**Kick-off memo: warehouse lifting robot**

A regional health-supply agency is putting out a tender for robots that drive under its storage racks, lift them and carry them to the picking stations. Today staff push the racks by hand. We will bid a battery-driven warehouse lifting robot, 500 a year. It is a middle-priced product: price ranks the bids, but only those that pass every requirement.

The payload is 1,500 kg, rack included. Its centre may lie 150 mm off the middle in any direction and 1 m up. The racks exist. They have legs at the corners of a 1,200 mm square, with 1,050 mm clear between them, and an underside 285 mm above the floor. They bear on two beams, 60 mm wide and 800 mm apart, that lie across the robot's way in. The feet must rise at least 20 mm, within 10 s. A rack must be able to turn relative to the robot, a quarter turn in 4 s. The robot turns on the spot within 1,350 mm, the narrowest aisle.

It drives at 1.3 m/s or more empty and 0.8 m/s loaded, and stops within 1 m with the full load. Floors are dry, dusty concrete with joints and dips of up to 8 mm. The upper floor takes 1,700 kg per loaded robot, so the robot may weigh 200 kg with its battery.

Position codes lie on the floor and under the middle of each rack. The docks give 57 V and 40 A through contacts 128 mm above the floor, for 48 V batteries. One charge lasts 8 hours at an average of 300 W, and charging takes 2 hours at most. People walk among the robots, so EN ISO 3691-4 applies. One person must be able to change the battery without a hoist. Wear parts must stay obtainable for ten years.

We have sheet-metal, welding, machining, assembly and electronics shops, and regular suppliers for castings, forgings, extrusions, plastics, rubber, gears, springs, heat treatment and coating.

# The design

**What the rack leaves me**

The rack fixes the height. I set the lowered deck at 256 mm and the stroke at 60 mm, which alone would lift the feet by 316 − 285 = 31 mm. An offset load bends the deck by about 6 mm, and with the robot in an 8 mm dip only 17 mm would be left. So the deck's rubber pad is 8 mm thicker under the rack's two beams. There it lies at 264 mm, 21 mm under the rack, and the feet rise 324 − 285 = 39 mm, less what the deck bends.

The aisle fixes the plan. A body 820 mm wide and 1,150 mm long with square corners sweeps 2 × √(410² + 575²) = 1,412 mm, which is too much. I cut the corners and bow the ends to a radius of 725 mm, and the sweep drops to about 1,199 mm over the rubber safety edges.

Codes above and below the middle mean that two cameras stand back to back on the centre line. Everything else has to go round them.

**Grip from the load itself**

Two driven wheels on one axle let the robot turn on the spot, and four casters carry the rest. On an uneven floor the driven wheels must stay pressed down.

Springs are the usual answer, but the load range rules them out. A spring that gives each wheel the 2.6 kN that I want under full load pushes with 5.2 kN in all. The empty robot weighs about 2.3 kN and would be lifted off its casters.

So each drive wheel shares a rocker with the rear caster of its side. The pivot lies 240 mm behind the wheel and 200 mm ahead of the caster. The front casters are fixed to the frame, which resists pitching when the robot brakes. With 1,730 kg in all, moments about the pivots give 2.5 kN on each drive wheel and 3.0 kN on each caster. The gearmotors' own weight sits at the wheels and shifts this to about 2.6 and 2.9 kN.

The rocker swings freely over a rise or dip of 10 mm in the floor. One stop is the floor of a notch in the frame's side rib, the other a polyurethane buffer.

Each wheel has a 2.4 N m servo and a 20:1 hub reducer, about 45 N m after losses. At 3,000 rpm a 200 mm wheel runs at 1.57 m/s. Two wheels pull 900 N. Rolling resistance at 2 % takes 340 N, which leaves 0.3 m/s² for the loaded robot. On dust, at a friction of 0.4, a tread slips at 2.6 kN × 0.4 × 0.1 m = 104 N m. I estimate 65 to 100 N m for swinging the casters round on the spot, so the 120 N m peak is kept for that.

**Lifting round a hole**

A single central ram would block the cameras. A scissor folded to 10° needs 15.4 kN / tan 10° = 87 kN along its foot, and its frame would have to carry that.

I use three Tr30x6 screws on a 195 mm radius, timed by one ring gear round the cameras. Three points fix the table's plane; a fourth would have to be matched to them. At a thread friction of 0.17, payload and table (15.4 kN) take 52 N m. The motor's 3.18 N m through 30:1 gives about 76 N m after losses, and 10 mm/s. The thread's slope is 0.07, well below its friction, so the load holds itself.

The hard case is an emergency stop with the load 150 mm forward. The moment is about 3.6 kN m, so the front screw sees 5.1 + 2 × 3.6 / (3 × 0.195) = 17 to 18 kN, and the rear ones can go into tension. Each screw therefore has a thrust ball bearing preloaded against a taper roller bearing. The bearing seats are bored in a 25 mm aluminium base, cut from plate and milled. Four guide posts take the side loads.

If a limit switch fails, each nut meets a disc spring on its own screw. Three springs go flat at 45 kN below and 36 kN above, and the drive's current limit gives 34 kN at a thread friction of 0.17. A slicker thread gives more, and below, the payload's weight comes on top. The nuts' rubbing on the springs takes up some of it. Whether the drive still stalls before they are flat has to be worked out, and the current limit set to suit.

**Turning the rack**

A slewing ring on the lifting plate carries the deck. A loaded rack has an inertia of about 390 kg m². Reaching 50°/s in 1 s takes 340 N m. The servo gives about 575 N m through 356:1, which leaves 235 N m for friction. Nothing electric rides on the deck, so it needs no slip ring.

The deck is 6061 aluminium, 20 mm thick over a 660 mm hub and 10 mm outside it. The thinning saves 10 kg.

**Frame and covers at 500 a year**

The frame and rockers are mainly laser-cut S355 plate and sawn tube, welded in fixtures. That volume doesn't pay for casting tools of this size, and plate is easy to stiffen where the load path asks for it. Pivot holes are reamed after welding, because welding moves them.

The two white shells are plain walls with openings, so they are vacuum-formed ABS, trimmed on a router. The end panels need bosses and pockets, and the rear one a docking funnel, so they are injection-moulded. A bellows closes the gap between the rising table and the roof.

**Power, safety and wiring**

300 W for 8 h is 2,400 Wh, which means 48 V and 50 Ah. I split it into two 24 V modules of 11 kg, in a bay behind the lift.

Four stop buttons, two safety edges and the lidar's protective fields go to a safety controller. It drops two contactors in series and the spring-applied brakes. The lidar rises through the front ledge and looks out under the deck; backward, the robot only creeps.

The harness runs through three ducts and eight clips on the frame. The wheel motors' cables hang in free arcs to grommets in the side ribs, and a loop follows the turn motor up and down.

**Building it**

The frame comes first, then rockers, gearmotors and casters. The lift is built on the bench and lowered in. Electronics and battery follow, then the lifting table, panels, shells, bellows and deck. To change a module, the lift is raised, the bellows is peeled off the roof, and the rear shell and strap come off. The module is then lifted 85 mm, drawn to the rear and lifted again over the end panel, with little room under the deck.

**Check against the brief**

- Payload of 1,500 kg, 150 mm off centre: missed. Braking with the load forward puts about 5.7 kN on a front caster rated for 5.9 kN, and an offset toward one corner may pass that. The front casters need a higher rating, worked out for that corner; whether one of the same height has it is to be checked. I also estimate 240 MPa in the front cross rib and 260 MPa at one spot of the base plate, against a yield of 355 MPa. That is too little for welds loaded with every rack: both places need more steel, sized for fatigue. Strain gauges go there first.
- Under the rack: met. The deck is at 256 mm, its pad under the beams at 264 mm, and the label's curled tape tabs reach 268 mm, under 285 mm. The body is 820 mm wide, for 1,050 mm between the legs.
- Codes on floor and rack: a camera looks each way through a glass window. Reading them in dust is to be tested.
- Feet up 20 mm in 10 s: met, in 6 s. With the deck bent under an offset load they rise about 33 mm on a level floor, and 39 − 6 − 8 = 25 mm with the robot in an 8 mm dip.
- Quarter turn in 4 s: 2.8 s with 1 s ramps. The ring's friction is to be tested.
- Turning within 1,350 mm: the sweep is met, 1,199 mm. Turning with the full load is missed on dust: it may take 100 N m a wheel, and a tread slips at 104 N m, or at about 75 N m with the load forward. The rocker pivots must move forward to load the wheels more. How far has to be worked out, also for a load to one side, which relieves the far wheel: the front casters must still stay down with the load aft, and the stops must still let the wheels follow 10 mm.
- Speed: met, 1.5 m/s empty for 1.3, and 1.0 m/s loaded for 0.8, which takes 340 N of the wheels' 900 N.
- Stopping within 1 m: the brakes give 1,600 N, so 0.54 m from 1 m/s. On dust with the load forward the wheels slip and it takes about 0.8 m, plus reaction time. To be tested; if it passes 1 m, the loaded speed must come down. From 0.8 m/s it is 0.8 × 0.8² = 0.5 m.
- Joints and dips of 8 mm: missed at sharp edges. The rockers follow 10 mm, but the two loaded front casters, 75 mm across, need about 4.5 kN to climb an 8 mm step from rest, and the treads slip at 2.1 kN on dust. Such joints need a ramp: will the agency fit them? Casters that climb 8 mm would be over 250 mm across.
- Mass of 200 kg: missed. I add up 230 kg. The slewing ring, 22 kg, must become lighter and the frame's lightly loaded plate thinner; whether that is enough has to be worked out. Until 30 kg come off, and all that stronger casters, more steel, heavier modules and the safety-rated scanner add, the payload on the upper floor is at most 1,470 kg, less what they have added.
- 8 hours: missed once the cells age. The capacity just equals the need, and with a fifth of it lost a charge lasts 0.8 × 2,400 / 300 = 6.4 h. The modules must hold more, by what the cells lose with age, in a case of the same size: a taller one would not come out under the raised lift. That adds weight.
- Charging in 2 h: 50 Ah / 40 A is 1.25 h plus the tail. Modules that hold more take longer, 1.6 h plus the tail if the cells lose a fifth with age. To be tested.
- Dock contacts at 128 mm: met, the socket's pins lie at 128 mm, and it is rated for 60 V and 50 A.
- Battery change: 11 kg a module, and more once it holds more; the way out is to be tried.
- EN ISO 3691-4: missed in detecting people, the rest to be assessed. Detecting people takes performance level d, which the lidar isn't specified for: a safety-rated scanner that fits under the deck must replace it. Its fields must allow for the rack's legs, which stand in its view and outside the safety edges.
- Wear parts for ten years: not yet secured. The lift's bearings and disc springs are standard sizes, but casters, hub reducers, slewing ring and battery modules need supply agreements. Treads and lift nuts are our own, and we keep their tooling for the ten years.
- Price: not costed. That must be done, with the changes above, before we bid.

None of the changes that this list still asks for is in the model that follows yet. I hold back its release for the casters, frame, pivots, battery, lidar, lift stops and weight, and until the agency has answered about the ramps.

design.py (build123d, millimetres) builds the pieces and their assembly, and ends with product, the parts list, where each made piece names the folder of its shop programs. Its other words: bodies: what moves as one, the first standing still; joins: how the copies of a body hold; joints: a tree, each at 0 in the pose drawn; stops: copies that meet at the end of a range; couples: gears, screws, belts and cables; rolls: how it runs on the floor; cables: drawn only; order: each copy with the way it comes from, and how far; show: about six seconds of the product at work; along: threaded on before the wire is fixed; slings: cloth or cord fast to two bodies; bends: pressed aside as the other moves; carries: the load of its use; yearly: how many are made in a year; spec: the ratings, loads, sizes and flows of such a product; drives: what moves each axis; tools: tool points with their payload; unit: two parts of one bought reducer or screw. Part 1 of 4:

FILE: design.py
"""Warehouse lifting robot for 1500 kg: two drive wheels on rockers, four casters, a three-screw lift and a turning deck.

The front is toward -y, so the robot's left wheel lies at +x. Covers are drawn as if at the front.
"""
import functools
import math

from build123d import *


# ---- Outline of the body: straight sides, cut corners, an arc at each end
HALF_WIDTH, SIDE_Y, CORNER_X = 410, 368, 354
NOSE_Y, NOSE_R, NOSE_ANGLE = 565, 725, 27.7
SIDE_CORNER_R, NOSE_CORNER_R = 36, 40
APEX_Y = NOSE_Y - NOSE_R + NOSE_R / math.cos(math.radians(NOSE_ANGLE))
CORNER_Y = APEX_Y - CORNER_X * math.tan(math.radians(NOSE_ANGLE))

# ---- Shells
GROUND_CLEARANCE, SHELL_Z, LEDGE_Z, SHOULDER_Z, ROOF_Z = 25, 68, 177, 206, 228
WALL, LEAN, SHOULDER_LEAN, STEP_LEAN = 3, 3, 38, 10
ROOF_R, SHOULDER_R, COVE_R, LEDGE_R = 10, 12, 10, 6
FRONT_STEP = [(450, -15, 0), (345, -262, 30), (150, -422, 200)], -434  # wall behind the ledge: corners (x, y, radius), y in the middle
REAR_STEP = [(450, -422, 0)], -447
SEAM, ROOF_OPENING_D = 1, 670
WELL_D, WELL_Z, WELL_DRAFT, WELL_R, WELL_RIM_R = 712, 216, 5, 3, 9  # the roof is sunk round its opening, as a seat for the bellows
ARCH_R, ARCH_Z = 110, 108
LIDAR_Y, LIDAR_SLOT, LIDAR_SLOT_R, NIB_R = -493, (70, 68), 3, 2  # the rear slot stands open, for a second lidar
FRONT_DIMPLE, REAR_DIMPLE, DIMPLE_D, DIMPLE_DEPTH = (125, -514), (105, -521), 12, 3
SIDE_SCREW_Y, SIDE_SCREW_PITCH, SIDE_SCREW_Z, BAND_SCREW_Z = 205, 32, 79, 50

# ---- Fascias: half outlines as (x, z); pockets and knock-outs as (x, z, width, height, corner radius)
FASCIA_TOP, CREASE_Z, CREASE_PROUD, FASCIA_GAP = 170, 151, 2.5, 0.6
FRONT_FASCIA = [(351, SHELL_Z), (337, CREASE_Z), (326, FASCIA_TOP)], 3
REAR_FASCIA = [(348, SHELL_Z), (328, FASCIA_TOP)], 10
FRONT_POCKET, REAR_POCKET = (263, 164, 98, 54, 10), (262, 147, 98, 37, 2)
POCKET_Y, POCKET_ANGLE, POCKET_DRAFT = -500, 17, 12
FRONT_STOP_Z, REAR_STOP_Z, STOP_X, PORT_X = 153, 148, 287, 236
SLIT, SLIT_BRIDGE = 1.5, 3
FRONT_KNOCKOUTS = [(0, 104, 85, 33, 6), (PORT_X, FRONT_STOP_Z, 20, 20, 10)]
JOYSTICK_AT, JOYSTICK_SEAT_DEPTH = (104, 111), 0.8
REAR_KNOCKOUTS = [(-240, 148, 46, 26, 13), (240, 148, 46, 26, 13), (134, 143.5, 17, 17, 8.5), (163, 143.5, 17, 17, 8.5), (*JOYSTICK_AT, 20, 20, 10)]
CAMERA_RECESS = [((0, -565, 73), (0, 53, -24)), ((0, -562, 156), (0, 30, 21)),  # floor and roof: a point and the way out
                 *[((s * 63, -560, 156), (s * 10, 4, -2.4)) for s in (1, -1)],
                 *[((s * 35, -564, 73), (s * 13, 6, -11)) for s in (1, -1)]]
SCREEN_X, SCREEN_Z, SCREEN = -128.5, 126, (108, 63)
SCREEN_SEAT, SCREEN_DEEP, SCREEN_HOLES, SCREEN_SOCKET = 8, 11.6, (70, 75), (-30, -18)
SCREEN_PAD, SCREEN_WELL, SERVICE_PANEL = (-130.5, 124.5, 146, 86, 3), (SCREEN_X, SCREEN_Z, 116, 71, 2), (135.5, 125.5, 111, 67, 2)
SCREEN_SLIT, JOYSTICK_SEAT = (SCREEN_X, SCREEN_Z, 112, 67, 3), (*JOYSTICK_AT, 28, 28, 14)
PATCH_STEP, POWER_BUTTON = 2.2, (104, 143.5)
SOCKET_Z, FUNNEL_Y, THROAT_Y = 128, -NOSE_Y, -544  # the funnel stays behind the safety edge's whole travel
FUNNEL_FACE, FUNNEL_MOUTH, FUNNEL_THROAT, FUNNEL_R = (100, 72), (82, 54), (50, 24), 4
LIGHT_X, LIGHT_Z, LIGHT = 272.5, 98.5, (109, 25.5)
LIGHT_ANGLE = math.degrees(math.asin(LIGHT_X / NOSE_R))
LIGHT_BOARD, LIGHT_SCREWS, LIGHT_DEPTH, BOARD_T = (104, 52), [(-30, 21.5), (30, -21.5)], 14, 1.6
LENS_WALL = 2
END_BOSS, REAR_BOSS = (337, -463, 101), (333, -465, 114)  # where the fascias are screwed to the frame
LUG_AT, LUG, LUG_SPACER = (200, -522), (16, 3), 40

# ---- Bands and safety edges
BAND_T, EDGE_HIGH, EDGE_DEEP, EDGE_END_X = 3, 22, 10, 394
EDGE_LEAD, EDGE_BOOT = (30, 42), 8

# ---- Deck
DECK_TOP, PAD_T, DECK_T, DECK_CHAMFER = 256, 5, 10, 1
DECK_Z = DECK_TOP - PAD_T - DECK_T
DECK_HALF_WIDTH, DECK_SIDE_Y, DECK_CORNER, DECK_END_Y, DECK_CORNER_R = 385, 337, (330, 432), 515, 40
DECK_OPENING_D, DECK_BOLT_CIRCLE, DECK_HOLE_D, DECK_SPOT_DEPTH = 300, 425, 20, 3
DECK_HUB_D, DECK_HUB_BORE, DECK_HUB_T, DECK_HUB_R = 660, 356, 10, 4  # round the slewing ring the deck is twice as thick
EYE_HOLES, EYE_M, EYE_SEAT_D = [(sx * 201, sy * 305) for sx in (1, -1) for sy in (1, -1)], 8, 21  # DIN 580 M8 lifting eyes: collar 20, 140 kg each
DECK_WINDOW_Y, DECK_WINDOW = -392, (106, 76)
PAD_STRIP_Y, PAD_STRIP_WIDE, PAD_STRIP_T = 400, 80, 8  # the pad is thicker under the rack's two beams, for feet that clear the floor in a dip
LABEL_Y, LABEL = -302, (270, 44, 0.6)

# ---- Drive wheels
WHEEL_D, WHEEL_WIDE, RIM_D, RIM_WEB, WHEEL_BOLT_CIRCLE = 200, 50, 152, 14, 66
AXLE_Z, WHEEL_X = WHEEL_D / 2, HALF_WIDTH - WHEEL_WIDE
RIM_SPOT = (15, 8.5)
RIM = [(RIM_D, 0, WHEEL_WIDE)], [(130, 0, WHEEL_WIDE - RIM_WEB)]  # turned pieces: outside steps, bore steps, each (diameter, from, to)

# ---- Welded frame
BASE_Z, BASE_T, RIB_T, CROSS_T = 31, 4, 6, 12
FLOOR_Z = BASE_Z + BASE_T
RIB_X, REAR_RIB_Y, REAR_RIB_TOP, FRONT_RIB_Y, FRONT_RIB_TOP = 297, 160, 130, -253, 77
FRONT_RIB_SNIPE = 10  # its end welds stop short of the cable clip on the side rib
RIB_END = [(468, FLOOR_Z), (468, 124), (483.8, 131), (483.8, 143), (458, 143)]  # its horn takes a blow on the stop button
RIB_OUTLINE = [*RIB_END, (452, 134), (383, 134), (360, 190), (125, 190), (100, 210), (-80, 210), (-150, 124), (-345, 124), (-365, 112), (-432, 112),
               *[(-y, z) for y, z in RIB_END[::-1]]]
MOTOR_ARCH, MOTOR_ARCH_TOP, MOTOR_ARCH_R = 142, 162, 34
CASTERS = [(sx * 170, sy * 440) for sy in (-1, 1) for sx in (1, -1)]
CASTER_HIGH, CASTER_WHEEL_D, CASTER_TRAIL, CASTER_HOLES, CASTER_WELL_D = 100, 75, 22, (84, 60), 140
BRIDGE_Y, BRIDGE_TOP = 362, CASTER_HIGH + RIB_T
CASTER_BRIDGE = RIB_T, [(BRIDGE_Y, FLOOR_Z), (BRIDGE_Y, CASTER_HIGH, 10), (488, CASTER_HIGH)]  # bent pieces: thickness, path
TAIL_Y, TAIL_T, TAIL_SHELF, TAIL_TOP = 362, 5, 184, 70
TAIL_BRIDGE = TAIL_T, [(TAIL_Y + TAIL_T, FLOOR_Z), (TAIL_Y + TAIL_T, BRIDGE_TOP - TAIL_T, 8), (440, BRIDGE_TOP - TAIL_T)]
GUSSET_T, GUSSET_GAP = 5, CASTER_WELL_D / 2 + 1
BAND = BAND_T, [(HALF_WIDTH, ARCH_R), (HALF_WIDTH, SIDE_Y, SIDE_CORNER_R - BAND_T), (CORNER_X, CORNER_Y, NOSE_CORNER_R - BAND_T), (0, APEX_Y, NOSE_R - BAND_T),
                (-CORNER_X, CORNER_Y, NOSE_CORNER_R - BAND_T), (-HALF_WIDTH, SIDE_Y, SIDE_CORNER_R - BAND_T), (-HALF_WIDTH, ARCH_R)]
SHELL_TAB = 5, [(HALF_WIDTH - BAND_T, 41), (HALF_WIDTH - BAND_T, SHELL_Z), (HALF_WIDTH - BAND_T - 24 * math.tan(math.radians(LEAN)), SHELL_Z + 24)]
POST_WIDE, POST_T = 18, 5
END_POST = POST_T, [(0, REAR_BOSS[2] + 9), (0, FLOOR_Z, 8), (30, FLOOR_Z)]
SHELF_Z, LEDGE_SPACER = 141, 30
NOSE_BRACKET = 3, [(400, BRIDGE_TOP), (448, BRIDGE_TOP), (448, SHELF_Z - 3), (530, SHELF_Z - 3)]
NOSE_SCREWS, LIDAR_HOLES, SOCKET_SCREWS = [(60, -418), (-60, -418)], (44, 44), [(12, -506), (-12, -506)]
LIDAR_PORTS = [(-18, 15), (2, 15)]  # supply and Ethernet; field outputs
WHEEL_GUARD = 2, [(-142, FLOOR_Z), (-113, FLOOR_Z), (-113, 218, 108), (113, 218, 108), (113, FLOOR_Z), (142, FLOOR_Z)]
GUARD_X, GUARD_WIDE, GUARD_SCREW_Y = 373, 22, 131

# ---- Servo motors: flange, pilot, bolt circle, screw, shaft, shaft length, stator length
WHEEL_MOTOR, LIFT_MOTOR, TURN_MOTOR = (80, 70, 90, 6, 19, 35, 100), (80, 70, 90, 6, 19, 35, 120), (60, 50, 70, 5, 14, 30, 100)
BRAKE_LONG, ENCODER_LONG = 30, 20
POWER_SOCKET_D, POWER_SOCKET_HIGH = 17, 12  # M17 x 1 power connectors
PLUG_NUT, PLUG_KNEE, PLUG_ANGLE, PLUG_TAIL = 6, 8, 45, 14  # a wheel motor's plug is angled toward the side rib

# ---- Rockers: each carries a drive wheel and the caster behind it, so that grip grows with the load
# With 1500 kg a drive wheel bears 2.6 kN and each caster 2.9 kN; the front casters are fast to the frame, against pitching when it brakes.
# They stay down until the load's centre lies 270 mm aft, or 220 mm at rated torque with it 1 m up; it is rated for 150 mm any way.
MOTOR_X, REDUCER_PILOT_D, REDUCER_BOLT_CIRCLE = 311, 112, 126  # the motor passes through the reducer's seat
BEAM_WIDE, BEAM_HIGH, BEAM_WALL, BEAM_R = 40, 50, 5, 7.5
BEAM_X, BEAM_START, ARM_Y, ARM_END = 334, 96, 420, 240
CARRIER_T, CARRIER_D, CARRIER_STEP, CARRIER_NECK, NECK_HIGH = 28, 140, 72, 88, 54
CARRIER_FACE = BEAM_X + CARRIER_T / 2
TENON_LONG, TENON_PLAY, WELD_BEVEL = 10, 0.3, 4.5
MITRE_PLATE, MITRE_R, MITRE_T = (68, 62), 14, 6  # it leaves a land for 4 mm fillets all round the tubes
ARM_CAP_T, ARM_CAP_REACH, ARM_CAP_TIP = 6, 42, 6
PIVOT_Y, PIVOT_Z, PIVOT_D, PIVOT_SEAT, PIVOT_PLAY = 240, CASTER_HIGH - BEAM_HIGH / 2, 20, 25, 0.25
BUSH_GRIP, BUSH_FLANGE = 0.05, 2  # s7 bushes in H7 seats
DOUBLER_T, CHEEK_T, CHEEK_Y, CHEEK_WIDE, CHEEK_TOP = 5, 10, 215, 130, PIVOT_Z + 25  # the fork reaches forward to the rear rib, which takes its twist
FORK_X = RIB_X + RIB_T + DOUBLER_T
CHEEK_X = 2 * BEAM_X - FORK_X
BOSS_D, BOSS_END = 34, CHEEK_X - BEAM_X - BUSH_FLANGE - PIVOT_PLAY
PIVOT_BOSS = [(BOSS_D, -BOSS_END, BOSS_END)], [(PIVOT_SEAT, -BOSS_END, BOSS_END)]
PIVOT_CHEEK = CHEEK_T, [(FORK_X, FLOOR_Z), (CHEEK_X + CHEEK_T, FLOOR_Z, 16), (CHEEK_X + CHEEK_T, CHEEK_TOP)]
PIN_HEAD, PIN_BOLT_CIRCLE = 3, 34
PIVOT_PIN = [(46, -PIN_HEAD, 0), (PIVOT_D - 0.08, 0, CHEEK_X + CHEEK_T + 1 - RIB_X)]  # d8: the bushes close when they are pressed in
CASTER_PAD, CASTER_PAD_T = [(113, 395), (232, 395), (286, 408), (286, 432), (228, 485), (113, 485)], 15
ARM_TRAVEL, ARM_NOTCH = 6, 50  # the wheel follows 10 mm of rise or dip in the floor
ROCKER_SWING = math.degrees(ARM_TRAVEL / (ARM_Y + BEAM_WIDE / 2 - BEAM_R - PIVOT_Y))
BUFFER_D, BUFFER_HIGH, BUFFER_STUD, BUFFER_GAP, BUFFER_X = 25, 8, 12, 5.5, 2  # the arm meets it when the wheel has dipped 10 mm
BUFFER_SQUEEZE = 2  # under 6 kN
BUFFER_SWING = math.degrees((BUFFER_GAP + BUFFER_SQUEEZE) / (ARM_Y - PIVOT_Y))
LIMIT_BAR, LIMIT_Z, LIMIT_PITCH = (10, 92, 20), CASTER_HIGH + BUFFER_GAP + BUFFER_HIGH, 72
LIMIT_THREADS = [(s * LIMIT_PITCH / 2, LIMIT_BAR[2] / 2) for s in (1, -1)]
LIMIT_SCREWS = [(ARM_Y + y, LIMIT_Z + z) for y, z in LIMIT_THREADS]

# ---- Lift: three Tr30x6 screws (ISO 2904), timed by a ring gear round the cameras
STROKE, OVERTRAVEL, SCREW_D, LEAD, THREAD_DEPTH, THREAD_TIP = 60, 2, 30, 6, 3.5, 2
LIFT_MODULE, RING_TEETH, SCREW_TEETH, LIFT_PINION_TEETH, GEAR_WIDE, BACKLASH = 2.5, 120, 36, 48, 20, 0.12
SCREW_ANGLES, SCREW_RADIUS = (-90, 30, 150), LIFT_MODULE * (RING_TEETH + SCREW_TEETH) / 2
LIFT_PINION_ANGLE, LIFT_PINION_RADIUS = -126, LIFT_MODULE * (RING_TEETH + LIFT_PINION_TEETH) / 2
LIFT_BASE_T, RECESS = 25, 2
LIFT_TOP = FLOOR_Z + LIFT_BASE_T
LIFT_Z = LIFT_TOP - RECESS  # the screws and the ring gear's hub are drawn from here
# Each locknut preloads a 51106 above the base's web against a 32004 below it, so that a screw takes pull as well as push, without float.
# With 1500 kg 150 mm off centre and 1 m up, an emergency stop pushes a screw with 18 kN or pulls it with 8 kN.
THRUST_HIGH, RADIAL_Z, RADIAL_HIGH = 11, -20, 15
GEAR_Z, PLATE_Z, PLATE_T = LIFT_Z + THRUST_HIGH, 183, 10
# Past either limit switch each nut meets a disc spring on its own screw, and the drive's peak stalls on the three before they are flat.
LOWER_SPRING, UPPER_SPRING = (70, 35.5, 3, 5.1), (40, 20.4, 2.5, 3.45)  # EN 16983: outside, bore, thickness, height; flat at 15 and 12 kN
GEAR_HUB, GEAR_DISH_D, NUT_BOSS, NUT_FLANGE, NUT_LONG = 15, 71, 8, 10, 27
NUT_Z = GEAR_Z + GEAR_HUB + LOWER_SPRING[3] + OVERTRAVEL
UPPER_SPRING_Z, STOP_PILOT, STOP_WASHER_T, STOP_THREAD = NUT_Z + NUT_LONG + STROKE + OVERTRAVEL, 3, 6, 18
STOP_WASHER = [(UPPER_SPRING[1] - 0.2, 0, STOP_PILOT), (27, STOP_PILOT, STOP_WASHER_T)]
SCREW_TOP = UPPER_SPRING_Z + UPPER_SPRING[3] - STOP_PILOT
PLATE_TOP, SPIGOT_D, SPIGOT_HIGH = PLATE_Z + PLATE_T, 44, 3  # cups and sleeves are piloted in the lifting plate
LIFT_BASE_SCREWS = [(92, 108), (-92, 108), (135, 20), (-135, 20), (48, -120), (-175, -160)]
LIFT_BASE_DOWELS, DOWEL_SEAT, DOWEL_HOLE = [(0, 85), (0, -120)], 7.97, 8.1  # the second enters a slot
BEARING_GRIP = 0.012  # m5 journals, and N7 for the ring gear's seat
THRUST_SEAT, SCREW_WAY = 47.4, 36  # the thrust bearing has room to centre itself
RADIAL_SEAT, LOCKNUT_WAY = 42, 44  # H7 for the 32004; the locknuts are reached through the base plate
SCREW_SEAT_D, SCREW_FIRST_GROOVE, COLLAR_Z = 30, NUT_Z - LIFT_Z + LEAD / 2, THRUST_HIGH + GEAR_HUB
SCREW_SHAFT = [(20 + BEARING_GRIP, RADIAL_Z - 7, RADIAL_Z + RADIAL_HIGH + 1), (26, RADIAL_Z + RADIAL_HIGH + 1, 0), (SCREW_SEAT_D + BEARING_GRIP, 0, COLLAR_Z),
               (35, COLLAR_Z, COLLAR_Z + 3), (22.5, COLLAR_Z + 3, COLLAR_Z + 12), (SCREW_D, COLLAR_Z + 12, SCREW_TOP - LIFT_Z)]
SCREW_GEAR_BORE = [(SCREW_SEAT_D, 0, GEAR_HUB), (GEAR_DISH_D, GEAR_HUB, GEAR_WIDE)]
KEY, KEYWAY_LONG = (8, 7, 14), 18  # DIN 6885 AB
NUT_SHOULDER, FLANGE_D, CUP_WAIST, CUP_BORE = NUT_BOSS + NUT_FLANGE, 72, 50, 41.5
NUT = [(SPIGOT_D, 0, NUT_BOSS), (FLANGE_D, NUT_BOSS, NUT_SHOULDER), (SPIGOT_D - 0.05, NUT_SHOULDER, NUT_LONG)], [(SCREW_D - LEAD, 0, NUT_LONG)]
CUP_HIGH, NUT_BOLT_CIRCLE, CUP_SEAT = PLATE_Z - NUT_Z - NUT_SHOULDER, 58, NUT_LONG - NUT_SHOULDER + 1
NUT_CUP = ([(FLANGE_D, 0, 12), (CUP_WAIST, 12, CUP_HIGH - 12), (FLANGE_D, CUP_HIGH - 12, CUP_HIGH), (SPIGOT_D - 0.05, CUP_HIGH, CUP_HIGH + SPIGOT_HIGH)],
           [(SPIGOT_D, 0, CUP_SEAT), (CUP_BORE, CUP_SEAT, CUP_HIGH + SPIGOT_HIGH)])
NIPPLE_Z, NIPPLE_THREAD, SHROUD_D, SHROUD_WALL, SHROUD_HIGH = CUP_SEAT + 10, 4, 80, 2.5, 72
HUB_TOP = GEAR_Z + 16
HUB_SEAT, CAMERA_WAY, RETAINER_BOLT_CIRCLE, RETAINER_THREAD = 130, 88, 106, 17
HUB = [(HUB_SEAT - 0.16, 0, THRUST_HIGH), (120, THRUST_HIGH, HUB_TOP - LIFT_Z)], [(CAMERA_WAY, 0, HUB_TOP - LIFT_Z)]
RING_GEAR_BORE = [(150 - 2 * BEARING_GRIP, 0, 16), (143, 16, GEAR_WIDE)]
COVER_T, COVER_MIDDLE_T = 1.3, 1.6  # the formed sheet thins toward the rim
COVER_GAP, COVER_RIM_GAP, COVER_COVE, COVER_DRAFT = 2, 0.5, 14, 3
COVER_WINDOW, COVER_SCREWS, GREASE_HOLE = (126, 104, 10), [(0, 58), (0, -58)], (124, -72)
STOOL_Z, STOOL_T, PILLARS = 98, 6, [(-45, 66), (-87, -35), (59, -52)]
PILLAR_HIGH, PILLAR_SEAT, PILLAR_SPIGOT = STOOL_Z - LIFT_TOP, 12, 4  # the spigots fix the pinion's distance from the ring gear
PILLAR = ([(PILLAR_SEAT - 0.03, -PILLAR_SPIGOT, 0), (20, 0, PILLAR_HIGH), (PILLAR_SEAT - 0.03, PILLAR_HIGH, PILLAR_HIGH + PILLAR_SPIGOT)],
          [(8.5, -PILLAR_SPIGOT, PILLAR_HIGH + PILLAR_SPIGOT)])
GEARBOX_PILOT_D, LIFT_BOX_BOLT_CIRCLE, LIFT_SHAFT_D, LIFT_INPUT = 60, 85, 25, (-35, -62, 42)
POST_X, POST_YS, POST_D, POST_SEAT, SLEEVE_Z, SLEEVE_D, SLEEVE_BOLT_CIRCLE = 250, (120, -150), 25, 28, 90, 48, 58
SLEEVE_HIGH, BUSH_LONG, SLEEVE_LIP, POST_THREAD = PLATE_Z - SLEEVE_Z, 40, 48, 18
SLEEVE = ([(SLEEVE_D, 0, SLEEVE_HIGH - 12), (FLANGE_D, SLEEVE_HIGH - 12, SLEEVE_HIGH), (SPIGOT_D - 0.05, SLEEVE_HIGH, SLEEVE_HIGH + SPIGOT_HIGH)],
          [(32, 0, BUSH_LONG), (27, BUSH_LONG, SLEEVE_LIP), (36, SLEEVE_LIP, SLEEVE_HIGH + SPIGOT_HIGH)])
POST_FOOT, POST_TOP = SLEEVE_Z - LIFT_TOP - 7, SLEEVE_Z + BUSH_LONG + STROKE + 4  # the posts only guide, and end 37 mm under the deck
GUIDE_POST = [(POST_SEAT + 0.04, 2 - LIFT_BASE_T, 0), (38, 0, POST_FOOT), (POST_D - 0.1, POST_FOOT, POST_TOP - LIFT_TOP)]  # pressed into the lift base
PLATE_D, PLATE_BORE, PLATE_EAR = 410, 284, 78
SWITCH_X, SWITCH_ZS = SLEEVE_D / 2 + 2, (SLEEVE_Z, SLEEVE_Z + STROKE)  # a sleeve's lower edge passes each at its end of the stroke; slots set them by 3 mm either way
SWITCH_BRACKET, SWITCH_FOOT_X, SWITCH_FOOT_Y = (3, [(44, SWITCH_ZS[1] + 15), (44, FLOOR_Z), (84, FLOOR_Z)]), 71, 13  # x runs out from the post

# ---- Deck turn: slewing ring and pinion on the lifting plate
TURN_MODULE, SLEW_TEETH, TURN_PINION_TEETH, TURN_WIDE, TURN_SHAFT_D = 3, 160, 18, 24, 22
TURN_PINION_ANGLE, TURN_PINION_RADIUS = -67.5, TURN_MODULE * (SLEW_TEETH + TURN_PINION_TEETH) / 2
SLEW_SEAT_DEPTH, SLEW_SEAT_BORE = 2, 332  # a milled groove is the ring's seat and pilot
SLEW_Z = PLATE_TOP - SLEW_SEAT_DEPTH
SLEW_BORE, SLEW_BOLT_CIRCLE, SLEW_RACE_D, SLEW_LAND_D, SLEW_TEETH_Z = 340, 364, 394, 468, 5
TURN_BOX_HOLES, TURN_INPUT = (70, 70), (38, 0, -66)
HOME_ANGLE, HOME_RADIUS, HOME_GAP = -47, 262, 2.5
NIP_GUARD_D, NIP_GUARD_HIGH, NIP_GAP, NIP_SCREW_X = 98, 28, 3, 41
LINER_T, LINER_D, LINER_DEEP, LINER_BOLT_CIRCLE, WINDOW_D, WINDOW_T = 2.3, 336, 25, 320, 110, 3

# ---- Guard: a cover rides on the lifting plate over the gears, and a bellows closes the gap from its rim to the roof
TABLE_SPACER, TABLE_STUD, TABLE_SPACER_OUT, TABLE_TAB_Y, TABLE_TAB = 30, 8, 30.5, 254, 20
TABLE_COVER_Z, TABLE_COVER_T, TABLE_COVER_D, TABLE_COVER_BORE = PLATE_TOP + TABLE_SPACER, 2, 664, SLEW_LAND_D + 6
BELLOWS_D, BELLOWS_BORE, BELLOWS_CUFF, BELLOWS_FOLDS, CLOTH_T = 706, 674, 632, 4, 0.5

# ---- Cameras, battery and electronics
RETAINER_T, CAMERA_Z, CAMERA_SCREW_Y = 6, 124, 30
CAMERA_BRIDGE = 2, [(-60, HUB_TOP + RETAINER_T), (-36, HUB_TOP + RETAINER_T), (-36, CAMERA_Z), (36, CAMERA_Z), (36, HUB_TOP + RETAINER_T), (60, HUB_TOP + RETAINER_T)]
BATTERY, BATTERY_X, STRAP_X, STRAP_WIDE, STRAP_T = (285, 190, 118), 146, 66, 36, 2.5
BATTERY_Y, STRAP_Z = (REAR_RIB_Y + RIB_T + TAIL_Y) / 2, FLOOR_Z + BATTERY[2] - 2
BATTERY_PAD, BATTERY_PAD_ZS = (200, 24, 4), (110, 56)  # the bay leaves 3 mm at each end of a module, which the pads take up
STRAP = STRAP_T, [(REAR_RIB_Y, 98), (REAR_RIB_Y, STRAP_Z), (TAIL_Y, STRAP_Z), (TAIL_Y, BRIDGE_TOP), (397, BRIDGE_TOP)]
STRAP_SCREW_Y, STRAP_SCREW_Z, STRAP_SLOT = 387, 108, (10, 6)
DRIVE_AT, DRIVE_HOLES = (-215, 84), [(sy * 90, z) for sy in (1, -1) for z in (-6, 28)]
BAY_YS, BAY_Z, BAY_HOLES = (192, 267, 342), 145, [(0, 35), (0, -35)]
TRAY_SPACER, TRAY_T, TRAY_AT, TRAY = 18, 5, (95, -392), (390, 96)
TRAY_TOP = BRIDGE_TOP + TRAY_SPACER + TRAY_T
TRAY_SCREWS = [(x, y) for x in (-90, 280) for y in (-385, -430)]
CONTROLLER_AT, CONTROLLER_HOLES = (0, TRAY_AT[1]), (142, 70)
HUB_BOARD_AT, HUB_BOARD, HUB_BOARD_HOLES, BOARD_SPACER = (152, TRAY_AT[1]), (130, 86), (120, 76), 8
RADIO_AT, SPEAKER_AT, SMALL_HOLES = (247, TRAY_AT[1]), (-258, -420), [(0, 36), (0, -36)]
DUCT, DUCT_WALL, DUCT_SCREWS, DUCT_Z = (30, 200, 40), 2, [(0, 60), (0, -60)], 195
CROSS_DUCT, CROSS_DUCT_AT = (40, 200, 40), (-125, 80)
CLIP_BORE, CLIP_WALL, CLIP_SCREW_Y = 20, 2, -19
REAR_CLIPS, SIDE_CLIP, FLOOR_CLIPS = [(x, 122) for x in (110, 0, -110)], (-246, 100), [(130, -326, 180), (220, -326, 180), (382, -215, -90), (382, -320, -90)]

# ---- Sockets of the bought units, and plugs of the distribution board
BATTERY_POLES = [(98, x) for x in (-45, -15, 15, 45)]  # minus, charge minus, charge plus, plus
BATTERY_PORTS = [(98, x) for x in (-128, -110, 110, 128)]  # auxiliary minus and bus
DRIVE_PORTS = {"48 V": (15, 16, 65), "other pole": (15, 16, -65), "motor A": (18, 38, 24), "motor B": (18, 38, -24),  # diameter, from the rib, toward the rear
               "encoder A": (12, 38, 65), "encoder B": (12, 38, -65), "CAN": (12, 38, 0), "safe stop": (12, 16, 39), "24 V": (12, 16, 13),
               "switch 1": (12, 16, -13), "switch 2": (12, 16, -39)}
DRIVE_POLES, RADIO_PORT = [(8, 27), (-14, 27)], (-14, 12)
LINK_Y, GROMMET_D, MOTOR_GROMMET_D, MOTOR_GROMMET_AT = -346, 13, 28, (-102, 97)
GROMMET_LIP, MOTOR_GROMMET_WAYS = 1.5, {11: 3, 4: -8}  # each cable's diameter, and its height over the grommet's middle
LINK_HOLES = [(LINK_Y, DRIVE_AT[1] + y) for y, _ in DRIVE_POLES]
CONVERTER_PORTS = [(z, x) for z in (20, 40) for x in (20, -20)]
SAFETY_PORTS = [(z, x) for z in (22, 44) for x in range(48, -49, -16)]
CONTROLLER_PORTS, CONTROLLER_SIDE_PORTS = [(x, y) for y in (-8, 22) for x in (-50, -30, 30, 50)], [(y, 21) for y in (18, 0, -18)]
PLUGS = {"supply": (-50, 24), "safety": (-24, 12), "right drive": (0, 4), "rear right light": (-18, -4), "controller": (-52, -8), "left drive": (54, 0), "rear left light": (54, -12),
         "right light": (-46, -26), "right stop": (-29, -26), "edge": (-10, -26), "left light": (26, -26), "left stop": (44, -26)}
PLUG_HIGH = 7

# ---- Metric threads: pitch and clearance hole
PITCH = {3: 0.5, 4: 0.7, 5: 0.8, 6: 1, 8: 1.25, 10: 1.5, 12: 1.75}
CLEAR = {3: 3.4, 4: 4.5, 5: 5.5, 6: 6.6, 8: 9, 10: 11}
CUT = Mode.SUBTRACT


# ================================================================ features that many pieces share
def tan(degrees):
    return math.tan(math.radians(degrees))


def polar(radius, degrees, centre=(0, 0)):
    return centre[0] + radius * math.cos(math.radians(degrees)), centre[1] + radius * math.sin(math.radians(degrees))


def bolt_circle(d, count, start=0, centre=(0, 0)):
    return [polar(d / 2, start + k * 360 / count, centre) for k in range(count)]


def corners(wide, long, centre=(0, 0)):
    return [(centre[0] + sx * wide / 2, centre[1] + sy * long / 2) for sx in (1, -1) for sy in (1, -1)]


def both_sides(x, *rest):
    return [(x, *rest), (-x, *rest)]


def rounds(d, z0, z1, at=((0, 0),), mode=Mode.ADD, on=Plane.XY):
    """Round bosses from z0 to z1 above a plane."""
    with BuildSketch(on.offset(z0)) as sketch:
        with Locations(*at):
            Circle(d / 2)
    extrude(sketch.sketch, z1 - z0, mode=mode)


def holes(d, z0, z1, at=((0, 0),), on=Plane.XY):
    rounds(d, z0, z1, at, CUT, on)


def tapped(m, z, depth, at=((0, 0),), on=Plane.XY):
    """Blind tapped holes from z, downward if depth is negative; the core is drilled three pitches further."""
    holes(m, z, z + depth, at, on)
    holes(round(m - PITCH[m], 1), z, z + depth + math.copysign(3 * PITCH[m], depth), at, on)


def oblong(wide, long, r=0):
    with BuildSketch() as sketch:
        if wide == long == 2 * r:
            Circle(r)
        elif long == 2 * r:
            SlotOverall(wide, long)
        elif r > 0:
            RectangleRounded(wide, long, r)
        else:
            Rectangle(wide, long)
    return sketch.sketch


def blocks(wide, long, z0, z1, at=((0, 0),), r=0, mode=Mode.ADD, on=Plane.XY):
    """Blocks or windows with corners of radius r, from z0 to z1 above a plane."""
    with BuildSketch(on.offset(z0)) as sketch:
        with Locations(*at):
            add(oblong(wide, long, r))
    extrude(sketch.sketch, z1 - z0, mode=mode)


def drafted(sketch, height, angle):
    """A solid that rises from a level sketch, its sides leaning in by the angle."""
    with BuildPart() as body:
        extrude(sketch, height, dir=(0, 0, 1))
        draft(body.faces().sort_by(Axis.Z)[1:-1], Plane.XY.offset(sketch.center().Z), angle)
    return body.part


def hexagon(flats, z0, z1, mode=Mode.ADD):
    with BuildSketch(Plane.XY.offset(z0)) as sketch:
        RegularPolygon(flats / 2, 6, major_radius=False)
    extrude(sketch.sketch, z1 - z0, mode=mode)


def revolved(points, mode=Mode.ADD):
    """A body of revolution about z through points (diameter, z)."""
    with BuildSketch(Plane.XZ) as sketch:
        Polygon(*[(d / 2, z) for d, z in points], align=None)
    revolve(sketch.sketch, Axis.Z, mode=mode)


def stepped(steps, side=1, lead=0.6):
    """Points (diameter, z) along steps (diameter, from, to), with a lead-in chamfer on each free edge; side -1 is a bore."""
    points = []
    for k, (d, z0, z1) in enumerate(steps):
        free_below = k == 0 or side * (d - steps[k - 1][0]) > 0
        free_above = k == len(steps) - 1 or side * (d - steps[k + 1][0]) > 0
        points += [(d - 2 * side * lead, z0), (d, z0 + lead)] if free_below else [(d, z0)]
        points += [(d, z1 - lead), (d - 2 * side * lead, z1)] if free_above else [(d, z1)]
    return points


def turned(outside, bore=None):
    inside = stepped(bore, -1) if bore else [(0, outside[0][1]), (0, outside[-1][2])]
    revolved(stepped(outside) + inside[::-1])


def folded(fold, y0, y1):
    """Sheet bent along a path in x and z. fold is (thickness, path); the metal lies to the left of the path.

    A corner's third number is its inside radius, which is otherwise one thickness.
    """
    t, path = fold
    near = [Vector(p[0], p[1]) for p in path]
    ways = [(b - a).normalized() for a, b in zip(near, near[1:])]
    lefts = [Vector(-w.Y, w.X) for w in (ways[0], *ways, ways[-1])]
    far = [p + (a + b) * (t / (1 + a.dot(b))) for p, a, b in zip(near, lefts, lefts[1:])]
    with BuildSketch(Plane.XZ.offset(-y1)) as sketch:
        Polygon(*near, *far[::-1], align=None)
        for k in range(1, len(path) - 1):
            r = path[k][2] if len(path[k]) > 2 else t
            inner, outer = (far[k], near[k]) if ways[k - 1].cross(ways[k]).Z > 0 else (near[k], far[k])
            fillet(sketch.vertices().sort_by_distance(inner)[0], r)
            fillet(sketch.vertices().sort_by_distance(outer)[0], r + t)
    extrude(sketch.sketch, y1 - y0, dir=(0, -1, 0))


# ================================================================ places worked out from the sizes
SCREWS = [polar(SCREW_RADIUS, a) for a in SCREW_ANGLES]
SCREW_CLOCKS = [a + 180 + 180 / SCREW_TEETH for a in SCREW_ANGLES]  # a tooth gap faces the ring gear
POSTS = [at for y in POST_YS for at in both_sides(POST_X, y)]
LIFT_PINION_AT, TURN_PINION_AT = polar(LIFT_PINION_RADIUS, LIFT_PINION_ANGLE), polar(TURN_PINION_RADIUS, TURN_PINION_ANGLE)
GUSSET_XS = [x + step for x, _ in CASTERS[:2] for step in (GUSSET_GAP, -GUSSET_GAP - GUSSET_T)]
LUG_SPOTS = both_sides(*LUG_AT) + both_sides(LUG_AT[0], -LUG_AT[1])
HOME_AT = polar(HOME_RADIUS, HOME_ANGLE)
KEY_Z, RADIAL_DEPTH = THRUST_HIGH + KEY[2] - KEYWAY_LONG / 2, LIFT_Z + RADIAL_Z + RADIAL_HIGH - FLOOR_Z
PILLAR_SPOTS = [(LIFT_PINION_AT[0] + x, LIFT_PINION_AT[1] + y) for x, y in PILLARS]
RETAINER_SCREWS = bolt_circle(RETAINER_BOLT_CIRCLE, 6)
COVER_Z = HUB_TOP + RETAINER_T
COVER_HOLES = {5: COVER_SCREWS, 7: [GREASE_HOLE], SHROUD_D + 0.2: SCREWS, LIFT_MODULE * (LIFT_PINION_TEETH + 2) + 2: [LIFT_PINION_AT]}
NUT_HOLES, NUT_VERNIER, CUP_VERNIER = [bolt_circle(NUT_BOLT_CIRCLE, n, 40) for n in (4, 12, 8)]  # four holes meet every 15 degrees, which trims a nut by 0.25 mm
CUP_TOP_SCREWS = sorted([p for at, a in zip(SCREWS, SCREW_CLOCKS) for p in bolt_circle(NUT_BOLT_CIRCLE, 4, a + 40, at)], key=lambda p: round(math.hypot(*p)))
SEAT_SCREWS = CUP_TOP_SCREWS[:6]  # these lie under the slewing ring
PLATE_SCREWS = CUP_TOP_SCREWS[6:] + [p for at in POSTS for p in bolt_circle(SLEEVE_BOLT_CIRCLE, 4, 45, at)] + corners(*TURN_BOX_HOLES, TURN_PINION_AT)
SLEW_SCREWS, NIP_SCREWS = bolt_circle(SLEW_BOLT_CIRCLE, 12, 15), bolt_circle(2 * NIP_SCREW_X, 2, 0, TURN_PINION_AT)
LINER_SCREWS = bolt_circle(LINER_BOLT_CIRCLE, 6)
TABLE_SPOTS = [(x, y + math.copysign(TABLE_SPACER_OUT, y)) for x, y in POSTS] + [(0, TABLE_TAB_Y), (0, -TABLE_TAB_Y)]
GUARD_SCREWS, PIN_SCREWS = corners(2 * GUARD_X, 2 * GUARD_SCREW_Y), bolt_circle(PIN_BOLT_CIRCLE, 2, 0, (PIVOT_Y, PIVOT_Z))
CHEEK_HOLES = both_sides(PIVOT_Y - CHEEK_Y, PIVOT_Z)
SWITCH_SCREWS = [(POSTS[3][0] + x, POSTS[3][1] - SWITCH_FOOT_X) for x in (SWITCH_FOOT_Y, -SWITCH_FOOT_Y)]
CAMERA_SCREWS = [(0, CAMERA_SCREW_Y), (0, -CAMERA_SCREW_Y)]
CASTER_SCREWS = [p for at in CASTERS for p in corners(*CASTER_HOLES, at)]
LIDAR_SCREWS = corners(*LIDAR_HOLES, (0, LIDAR_Y))
DRIVE_SCREWS = [(DRIVE_AT[0] + y, DRIVE_AT[1] + z) for y, z in DRIVE_HOLES]
BAY_SCREWS = [(y, BAY_Z + z) for y in BAY_YS for _, z in BAY_HOLES]
BOARD_SCREWS = corners(*HUB_BOARD_HOLES, HUB_BOARD_AT)
TRAY_THREADS = corners(*CONTROLLER_HOLES, CONTROLLER_AT) + [(RADIO_AT[0], RADIO_AT[1] + y) for _, y in SMALL_HOLES]
SPEAKER_SCREWS = [(SPEAKER_AT[0], SPEAKER_AT[1] + y) for _, y in SMALL_HOLES]
BRIDGE_THREADS, TAIL_THREADS = {4: SPEAKER_SCREWS, 5: TRAY_SCREWS, 6: NOSE_SCREWS}, {5: both_sides(STRAP_X, -STRAP_SCREW_Y), 6: NOSE_SCREWS}
DUCT_THREADS, CROSS_DUCT_THREADS = [[(along + y, z) for _, y in DUCT_SCREWS] for along, z in ((0, DUCT_Z), CROSS_DUCT_AT)]
BASE_THREADS = GUARD_SCREWS + SWITCH_SCREWS + LUG_SPOTS + [polar(CLIP_SCREW_Y, turn + 90, (x, y)) for x, y, turn in FLOOR_CLIPS]
SIDE_RIB_THREADS = DRIVE_SCREWS + BAY_SCREWS + PIN_SCREWS + DUCT_THREADS + [(SIDE_CLIP[0], SIDE_CLIP[1] + CLIP_SCREW_Y)]
REAR_RIB_THREADS = both_sides(STRAP_X, STRAP_SCREW_Z) + [(x, z + CLIP_SCREW_Y) for x, z in REAR_CLIPS]
MITRE_FACE = Plane((0, 0, 0), x_dir=(1, 1, 0), z_dir=(-1, 1, 0)).offset(-MITRE_T / 2)
NIPPLE_SEAT = Plane((0, CUP_WAIST / 2, NIPPLE_Z), x_dir=(1, 0, 0), z_dir=(0, 1, 0))
PLUG_SEAT = Plane((WHEEL_MOTOR[0] / 2 - 3 + POWER_SOCKET_HIGH, 0, -WHEEL_MOTOR[6] - BRAKE_LONG / 2), x_dir=(0, 1, 0), z_dir=(1, 0, 0))
PLUG_BEND = Plane(Location((0, 0, PLUG_KNEE), (-PLUG_ANGLE, 0, 0)))
LIFT_INPUT_FACE = Plane(LIFT_INPUT, x_dir=(-1, 0, 0), z_dir=(0, 1, 0))
TURN_INPUT_FACE = Plane(TURN_INPUT, x_dir=(0, -1, 0), z_dir=(-1, 0, 0))


# ================================================================ shells
def lean(z):
    """How far the shell's wall has leaned in at that height."""
    return (z - SHELL_Z) * tan(LEAN)


def nose(x, z, inset=0):
    """The y of the front face at x and z."""
    return NOSE_R - NOSE_Y - math.sqrt((NOSE_R - lean(z) - inset) ** 2 - x * x)


def plan(inset=0):
    """The body's outline seen from above."""
    half = [(0, -APEX_Y), (CORNER_X, -CORNER_Y), (HALF_WIDTH, -SIDE_Y), (HALF_WIDTH, SIDE_Y), (CORNER_X, CORNER_Y)]
    with BuildSketch() as outline:
        Polygon(*half, *[(-x, -y) for x, y in half], align=None)
        for x, r in ((HALF_WIDTH, SIDE_CORNER_R), (CORNER_X, NOSE_CORNER_R), (0, NOSE_R)):
            fillet([v for v in outline.vertices() if abs(abs(v.X) - x) < 0.01], r)
        if inset:
            offset(amount=-inset)
    return outline.sketch


@functools.cache
def hull(inset):
    """The whole body before the ledges are cut: leaning walls, a sloping shoulder and a flat roof."""
    foot, shoulder = SHELL_Z - 10, SHOULDER_Z - inset * tan((LEAN + SHOULDER_LEAN) / 2)
    with BuildPart() as body:
        add(drafted(Pos(0, 0, foot) * plan(lean(foot) + inset), shoulder - foot, LEAN))
        add(drafted(body.faces().sort_by(Axis.Z)[-1], ROOF_Z - inset - shoulder, SHOULDER_LEAN))
        fillet(body.edges().group_by(Axis.Z)[-1], ROOF_R - inset)
        fillet([e for e in body.edges() if abs(e.center().Z - shoulder) < 0.01], SHOULDER_R - inset)
    return body.part


def ledge_cut(step, inset):
    """The room above a ledge, which the lidar's beam sweeps."""
    points, middle = step
    side = [(x, y) for x, y, _ in points]
    with BuildSketch(Plane.XY.offset(LEDGE_Z - inset)) as upper:
        with BuildLine():
            Polyline(*side[::-1], (side[0][0], 100), (-side[0][0], 100), *[(-x, y) for x, y in side])
            ThreePointArc((-side[-1][0], side[-1][1]), (0, middle), side[-1])
        make_face()
        for x, _, r in points[1:]:
            fillet([v for v in upper.vertices() if abs(abs(v.X) - x) < 0.01], r)
        if inset:
            offset(amount=-inset * tan(45 - STEP_LEAN / 2), kind=Kind.INTERSECTION)
    with BuildPart() as room:
        blocks(2 * HALF_WIDTH + 20, 600, LEDGE_Z - inset, ROOF_Z + 5, [(0, -320)])
        extrude(upper.sketch, 70, dir=(0, 0, 1), taper=STEP_LEAN, mode=CUT)
        fillet([e for e in room.edges().group_by(Axis.Z)[0] if abs(e.center().X) < HALF_WIDTH and e.center().Y > -NOSE_Y], COVE_R + inset)
    return room.part


def roof_well(inset):
    """The room that is sunk into the roof."""
    r, floor, top = WELL_D / 2 + inset * tan(45 - WELL_DRAFT / 2), WELL_Z - inset, ROOF_Z - inset
    foot, rim = (r, floor), (r + (top - floor) * tan(WELL_DRAFT), top)
    with BuildPart() as room:
        with BuildSketch(Plane.XZ) as section:
            Polygon((0, floor), foot, rim, (r + 10, top), (r + 10, top + 5), (0, top + 5), align=None)
            fillet(section.vertices().sort_by_distance(foot)[0], WELL_R + inset)
            fillet(section.vertices().sort_by_distance(rim)[0], WELL_RIM_R - inset)
        revolve(axis=Axis.Z)
    return room.part


@functools.cache
def shell_form(front, inset):
    """One end of the body as a solid: the shell's outside, or with the wall as inset its inside."""
    room = ledge_cut(FRONT_STEP if front else REAR_STEP, inset)
    with BuildPart() as form:
        add(hull(inset))
        add(room, mode=CUT)
        fillet(new_edges(hull(inset), room, combined=form.part), LEDGE_R - inset)
        add(roof_well(inset), mode=CUT)
        with Locations(*both_sides(*(FRONT_DIMPLE if front else REAR_DIMPLE), LEDGE_Z - inset)):
            floor_r = DIMPLE_D / 2 + inset * tan(20)
            Cone(floor_r, floor_r + 2 * DIMPLE_DEPTH * tan(50), 2 * DIMPLE_DEPTH, mode=CUT)
    return form.part


def fascia_outline(front, grow=0):
    """A fascia seen from its end of the robot; grown, it is the window in the shell."""
    half, r = FRONT_FASCIA if front else REAR_FASCIA
    with BuildSketch() as outline:
        Polygon(*half, *[(-x, z) for x, z in half[::-1]], align=None)
        fillet([v for v in outline.vertices() if v.Y > SHELL_Z], r)
        if grow:
            offset(amount=grow, kind=Kind.INTERSECTION)
    return outline.sketch


def lidar_slot(front):
    """The empty slot keeps the four nibs on which its blank hung."""
    wide, long = LIDAR_SLOT
    with BuildSketch() as slot:
        RectangleRounded(wide, long, LIDAR_SLOT_R)
        if not front:
            with Locations(*both_sides(wide / 2, 0), (0, long / 2), (0, -long / 2)):
                Circle(NIB_R, mode=CUT)
            fillet([v for v in slot.vertices() if abs(min(abs(v.X), abs(v.Y)) - NIB_R) < 0.01], LIDAR_SLOT_R)
    return Pos(0, LIDAR_Y) * slot.sketch


def shell(front):
    with BuildPart() as cover:
        add(shell_form(front, 0))
        blocks(900, 600, SHELL_Z, ROOF_Z + 5, [(0, -300 - SEAM / 2)], mode=Mode.INTERSECT)
        add(shell_form(front, WALL), mode=CUT)
        holes(ROOF_OPENING_D, SHOULDER_Z, ROOF_Z + 1)
        extrude(Pos(0, 0, LEDGE_Z) * lidar_slot(front), 8, both=True, mode=CUT)
        holes(6, LEDGE_Z - 10, LEDGE_Z, both_sides(*(FRONT_DIMPLE if front else REAR_DIMPLE)))
        extrude(Plane.XZ.offset(450) * fascia_outline(front, FASCIA_GAP), 150, dir=(0, -1, 0), mode=CUT)
        with BuildSketch(Plane.YZ) as side:  # wheel arches and side screws
            with Locations((0, ARCH_Z)):
                Circle(ARCH_R)
                Rectangle(2 * ARCH_R, ARCH_Z, align=(Align.CENTER, Align.MAX))
            with Locations((-SIDE_SCREW_Y, SIDE_SCREW_Z)), GridLocations(SIDE_SCREW_PITCH, 0, 2, 1):
                Circle(3)
        extrude([face for x in (HALF_WIDTH, -HALF_WIDTH) for face in (Pos(x, 0) * side.sketch).faces()], WHEEL_WIDE / 2, both=True, mode=CUT)
    return cover.part


def make_front_shell():
    return shell(True)


def make_rear_shell():
    return shell(False)


# ================================================================ fascias and what sits in them
def facing(x, y, z, angle=0):
    """A plane on the front that looks outward, turned toward the nearer side; its y is up."""
    a = math.radians(math.copysign(angle, x))
    return Plane((x, y, z), x_dir=(math.cos(a), math.sin(a), 0), z_dir=(math.sin(a), -math.cos(a), 0))


def pocket_floor(x, z):
    return facing(x, POCKET_Y + (abs(x) - FRONT_POCKET[0]) * tan(POCKET_ANGLE), z, POCKET_ANGLE)


def light_plane(side):
    return facing(side * LIGHT_X, nose(LIGHT_X, LIGHT_Z), LIGHT_Z, LIGHT_ANGLE)


def panel_plane(x, z):
    """A plane that touches the rear fascia's sunk panels there."""
    upright = facing(x, nose(x, z, PATCH_STEP), z, math.degrees(math.asin(x / (NOSE_R - lean(z) - PATCH_STEP))))
    return Plane(upright.location * Rot(-LEAN, 0, 0))


def boss_seats(front):
    """The planes on which the lenses and the screen bear, each with its screws."""
    lights = [(light_plane(side).offset(LENS_WALL - LIGHT_DEPTH), LIGHT_SCREWS) for side in (1, -1)]
    return lights if front else [*lights, (panel_plane(SCREEN_X, SCREEN_Z).offset(-SCREEN_SEAT), corners(*SCREEN_HOLES))]


def flare(plane, size, r, spread, out, mode):
    """A rounded block that grows by spread a side while it runs out toward -y."""
    (wide, high), r_end = size, max(r + spread, 1)
    loft([plane * oblong(wide, high, r), Pos(0, -out, 0) * (plane * oblong(wide + 2 * spread, high + 2 * spread, r_end))], ruled=True, mode=mode)

@functools.cache
def fascia_face(front, inset):
    """All that lies behind a fascia's plain face. The front one stands a little proud up to its crease."""
    foot, top = SHELL_Z - 25, FASCIA_TOP + 25
    slope = (lean(CREASE_Z) - CREASE_PROUD * front) / (CREASE_Z - SHELL_Z)
    with BuildPart() as body:
        add(drafted(Pos(0, 0, foot) * plan(inset - 25 * slope), (CREASE_Z if front else top) - foot, math.degrees(slope)))
        if front:
            add(drafted(body.faces().sort_by(Axis.Z)[-1], top - CREASE_Z, LEAN + math.degrees(CREASE_PROUD / (FASCIA_TOP - CREASE_Z))))
    return body.part


def camera_recess(grow):
    with BuildPart() as recess:
        blocks(200, 90, 40, 200, [(0, -545)])
        for point, way in CAMERA_RECESS:
            split(bisect_by=Plane(point, z_dir=way).offset(grow), keep=Keep.BOTTOM)
    return recess.part


def face_patch(patch, grow, inset, mode):
    """A patch of the rear fascia, ended by the face at that inset: a pad behind it, or a recess before it."""
    x, z, wide, high, r = patch
    with BuildPart() as body:
        blocks(wide + 2 * grow, high + 2 * grow, 500, 590, [(x, z)], r + grow, on=Plane.XZ)
        add(fascia_face(False, inset), mode=mode)
    return body.part


@functools.cache
def fascia_form(front, inset):
    """All that lies behind a fascia's show side, or with the wall as inset behind its back."""
    x, z, wide, high, r = FRONT_POCKET if front else REAR_POCKET
    grow = inset * tan(45 - POCKET_DRAFT / 2)
    with BuildPart() as form:
        add(fascia_face(front, inset))
        for side in (1, -1):
            floor = Plane(Pos(0, inset / math.cos(math.radians(POCKET_ANGLE)), 0) * pocket_floor(side * x, z).location)
            flare(floor, (wide + 2 * grow, high + 2 * grow), r + grow, 25 * tan(POCKET_DRAFT), 25, CUT)
        if front:
            add(camera_recess(inset), mode=CUT)
        else:
            add(face_patch(SERVICE_PANEL, inset, inset + PATCH_STEP, CUT), mode=CUT)
            if not inset:
                add(face_patch(JOYSTICK_SEAT, 0, PATCH_STEP + JOYSTICK_SEAT_DEPTH, CUT), mode=CUT)
            add(face_patch(SCREEN_PAD, -inset, inset - PATCH_STEP, Mode.INTERSECT))
            add(face_patch(SCREEN_WELL, inset, inset + 0.3, CUT), mode=CUT)
            face = [v - 2 * grow for v in FUNNEL_FACE]
            with BuildPart() as boss:
                flare(facing(0, FUNNEL_Y + inset, SOCKET_Z), face, 8 - grow, 6, -10, Mode.ADD)
                fillet(boss.edges().group_by(Axis.Y)[0], FUNNEL_R - inset)
            throat = [v + 2 * inset for v in FUNNEL_THROAT]
            mouth = [v + 2 * inset for v in FUNNEL_MOUTH]
            loft([facing(0, THROAT_Y + inset / 2, SOCKET_Z) * oblong(*throat, 1 + inset),
                  facing(0, FUNNEL_Y, SOCKET_Z) * oblong(*mouth, 1 + inset)], ruled=True, mode=CUT)
    return form.part


def knockout_slits(knockouts):
    """Slits round the blanks that close the options which this robot lacks; small bridges hold each blank."""
    with BuildSketch(Plane.XZ.offset(480)) as slits:
        for x, z, wide, high, r in knockouts:
            with Locations((x, z)):
                add(oblong(wide, high, r))
                add(oblong(wide - 2 * SLIT, high - 2 * SLIT, r - SLIT), mode=CUT)
                with GridLocations(wide * 0.36, 0, 1 + (wide > 40) + (wide > 80), 1):
                    Rectangle(SLIT_BRIDGE, high + 2, mode=CUT)
                if wide < 80:
                    Rectangle(wide + 2, SLIT_BRIDGE, mode=CUT)
    return slits.sketch


def fascia_bosses(front):
    """Bosses and lugs on the back, for the frame, the lights and the screen"""
    d, (x, y, z) = (13, END_BOSS) if front else (9, REAR_BOSS)
    with BuildPart() as bosses:
        for side in (1, -1):
            extrude(facing(side * x, y, z) * oblong(d, d, d / 2), 30, taper=-1)
            extrude(facing(side * LUG_AT[0], LUG_AT[1] + 9, FLOOR_Z + LUG_SPACER + LUG[1] / 2) * oblong(LUG[0], LUG[1] - 18 * tan(0.5)), 30, taper=-0.5)
        for seat, spots in boss_seats(front):
            for spot in spots:
                flare(seat.shift_origin(seat.from_local_coords(spot)), (9 if spots is LIGHT_SCREWS else 6.5, 6), 3, 0.25, 14, Mode.ADD)
        add(fascia_face(front, 0.5), mode=Mode.INTERSECT)
    return bosses.part


def light_window(side):
    """The window for a lens, wide enough along the pull for the lens to pass at its slant."""
    shift = WALL / 2 * math.sin(math.radians(LIGHT_ANGLE))
    wide = LIGHT[0] * math.cos(math.radians(LIGHT_ANGLE)) + 2 * shift + 1.4
    return Plane.XZ.offset(470) * Pos(side * (LIGHT_X - 2 * shift), LIGHT_Z) * oblong(wide, LIGHT[1] + 0.4, 2.5)


@functools.cache
def fascia_moulding(front):
    stop_z, pilot = FRONT_STOP_Z if front else REAR_STOP_Z, oblong(3.4, 3.4, 1.7)
    with BuildPart() as panel:
        extrude(Plane.XZ.offset(450) * fascia_outline(front), 150, dir=(0, -1, 0))
        add(fascia_form(front, 0), mode=Mode.INTERSECT)
        add(fascia_form(front, WALL), mode=CUT)
        add(fascia_bosses(front))
        extrude(knockout_slits(FRONT_KNOCKOUTS if front else [*REAR_KNOCKOUTS, SCREEN_SLIT]), 100, mode=CUT)
        holes(16.6, 450, 590, both_sides(STOP_X - 0.45, stop_z), Plane.XZ)  # 16 mm panel holes, IEC 60947-5-1
        for side, boss in zip((1, -1), both_sides(*(END_BOSS if front else REAR_BOSS))):
            extrude(light_window(side), 100, mode=CUT)
            end = facing(*boss)
            if front:
                holes(CLEAR[4], 0, WALL, on=end)
                extrude(end.offset(WALL) * oblong(8, 8, 4), 25, taper=-1, mode=CUT)
            else:
                extrude(end * pilot, 12, taper=0.6, mode=CUT)
        if front:
            holes(19.6, 450, 590, [(0.45 - PORT_X, stop_z)], Plane.XZ)
        else:
            blocks(SCREEN[0] + 1.4, SCREEN[1] + 1.4, 500, 590, [(SCREEN_X, SCREEN_Z)], 2, CUT, Plane.XZ)
            holes(12.6, 450, 590, [(POWER_BUTTON[0] - 0.2, POWER_BUTTON[1])], Plane.XZ)
            blocks(FUNNEL_THROAT[0] - 1, FUNNEL_THROAT[1] - 1, 540, 560, [(0, SOCKET_Z)], 1, CUT, Plane.XZ)
    return panel.part


def fascia(front):
    with BuildPart() as panel:
        add(fascia_moulding(front))
        for seat, spots in boss_seats(front):  # pilots drilled square to their seats
            holes(2.3, -1, 6.5, spots, seat)
        holes(6, -1, LUG[1] + 1, both_sides(*LUG_AT), Plane.XY.offset(FLOOR_Z + LUG_SPACER))
    return panel.part


def make_front_fascia():
    return fascia(True)


def make_rear_fascia():
    return fascia(False)


def lens_form(inset):
    """The lens as a solid, or its hollow; its face follows the fascia's arc."""
    with BuildPart() as form:
        add(drafted(Pos(0, 0, -LIGHT_DEPTH) * oblong(LIGHT[0] - 2 * inset, LIGHT[1] - 2 * inset, 3.5 - inset), LIGHT_DEPTH + 3, 1))
        with BuildSketch(Plane.XZ):
            Rectangle(2 * LIGHT[0], 4 * LIGHT_DEPTH)
            with Locations((0, 0.6 - NOSE_R)):
                Circle(NOSE_R - inset, mode=Mode.INTERSECT)
        extrude(amount=LIGHT[1], both=True, mode=Mode.INTERSECT)
    return form.part


def make_light_lens():
    with BuildPart() as lens:
        add(lens_form(0))
        blocks(10, 17, -LIGHT_DEPTH, LENS_WALL - LIGHT_DEPTH, [(x, y - math.copysign(4, y)) for x, y in LIGHT_SCREWS], 3)  # ears
        holes(3.2, -LIGHT_DEPTH, 0, LIGHT_SCREWS)
        add(lens_form(LENS_WALL), mode=CUT)
    return lens.part


def make_light_board():
    with BuildPart() as board:
        blocks(*LIGHT_BOARD, 0, BOARD_T, r=3)
        holes(3.2, 0, BOARD_T, LIGHT_SCREWS)
    return board.part


def make_touch_screen():
    """z = 0 is the glass."""
    with BuildPart() as screen:
        blocks(*SCREEN, -SCREEN_DEEP, 0, r=2)
        blocks(9, SCREEN_HOLES[1] + 7, -SCREEN_DEEP, -SCREEN_SEAT, both_sides(SCREEN_HOLES[0] / 2, 0), 3)
        holes(3.2, -SCREEN_DEEP, 0, corners(*SCREEN_HOLES))
        blocks(14, 6, -SCREEN_DEEP, 1.5 - SCREEN_DEEP, [SCREEN_SOCKET], mode=CUT)
    return screen.part


def make_stop_button():
    """Yellow collar, barrel and contact block; z = 0 is the panel's face."""
    with BuildPart() as switch:
        revolved([(0, -28), (14, -28), (14, -12), (16, -12), (16, 0), (27, 0), (27, 5), (10, 5), (10, -4), (0, -4)])
    return switch.part


def make_stop_cap():
    with BuildPart() as cap:
        revolved([(0, 0), (10, 0), (10, 9), (28, 9), (31, 11), (31, 21), (17, 22), (16, 21.2), (0, 21.2)])
        fillet([e for e in cap.edges().filter_by(GeomType.CIRCLE) if abs(e.arc_center.Z - 21) < 0.01], 4)
    return cap.part


def panel_nut(m, flats):
    with BuildPart() as nut:
        hexagon(flats, -3, 0)
        holes(m, -3, 0)
    return nut.part
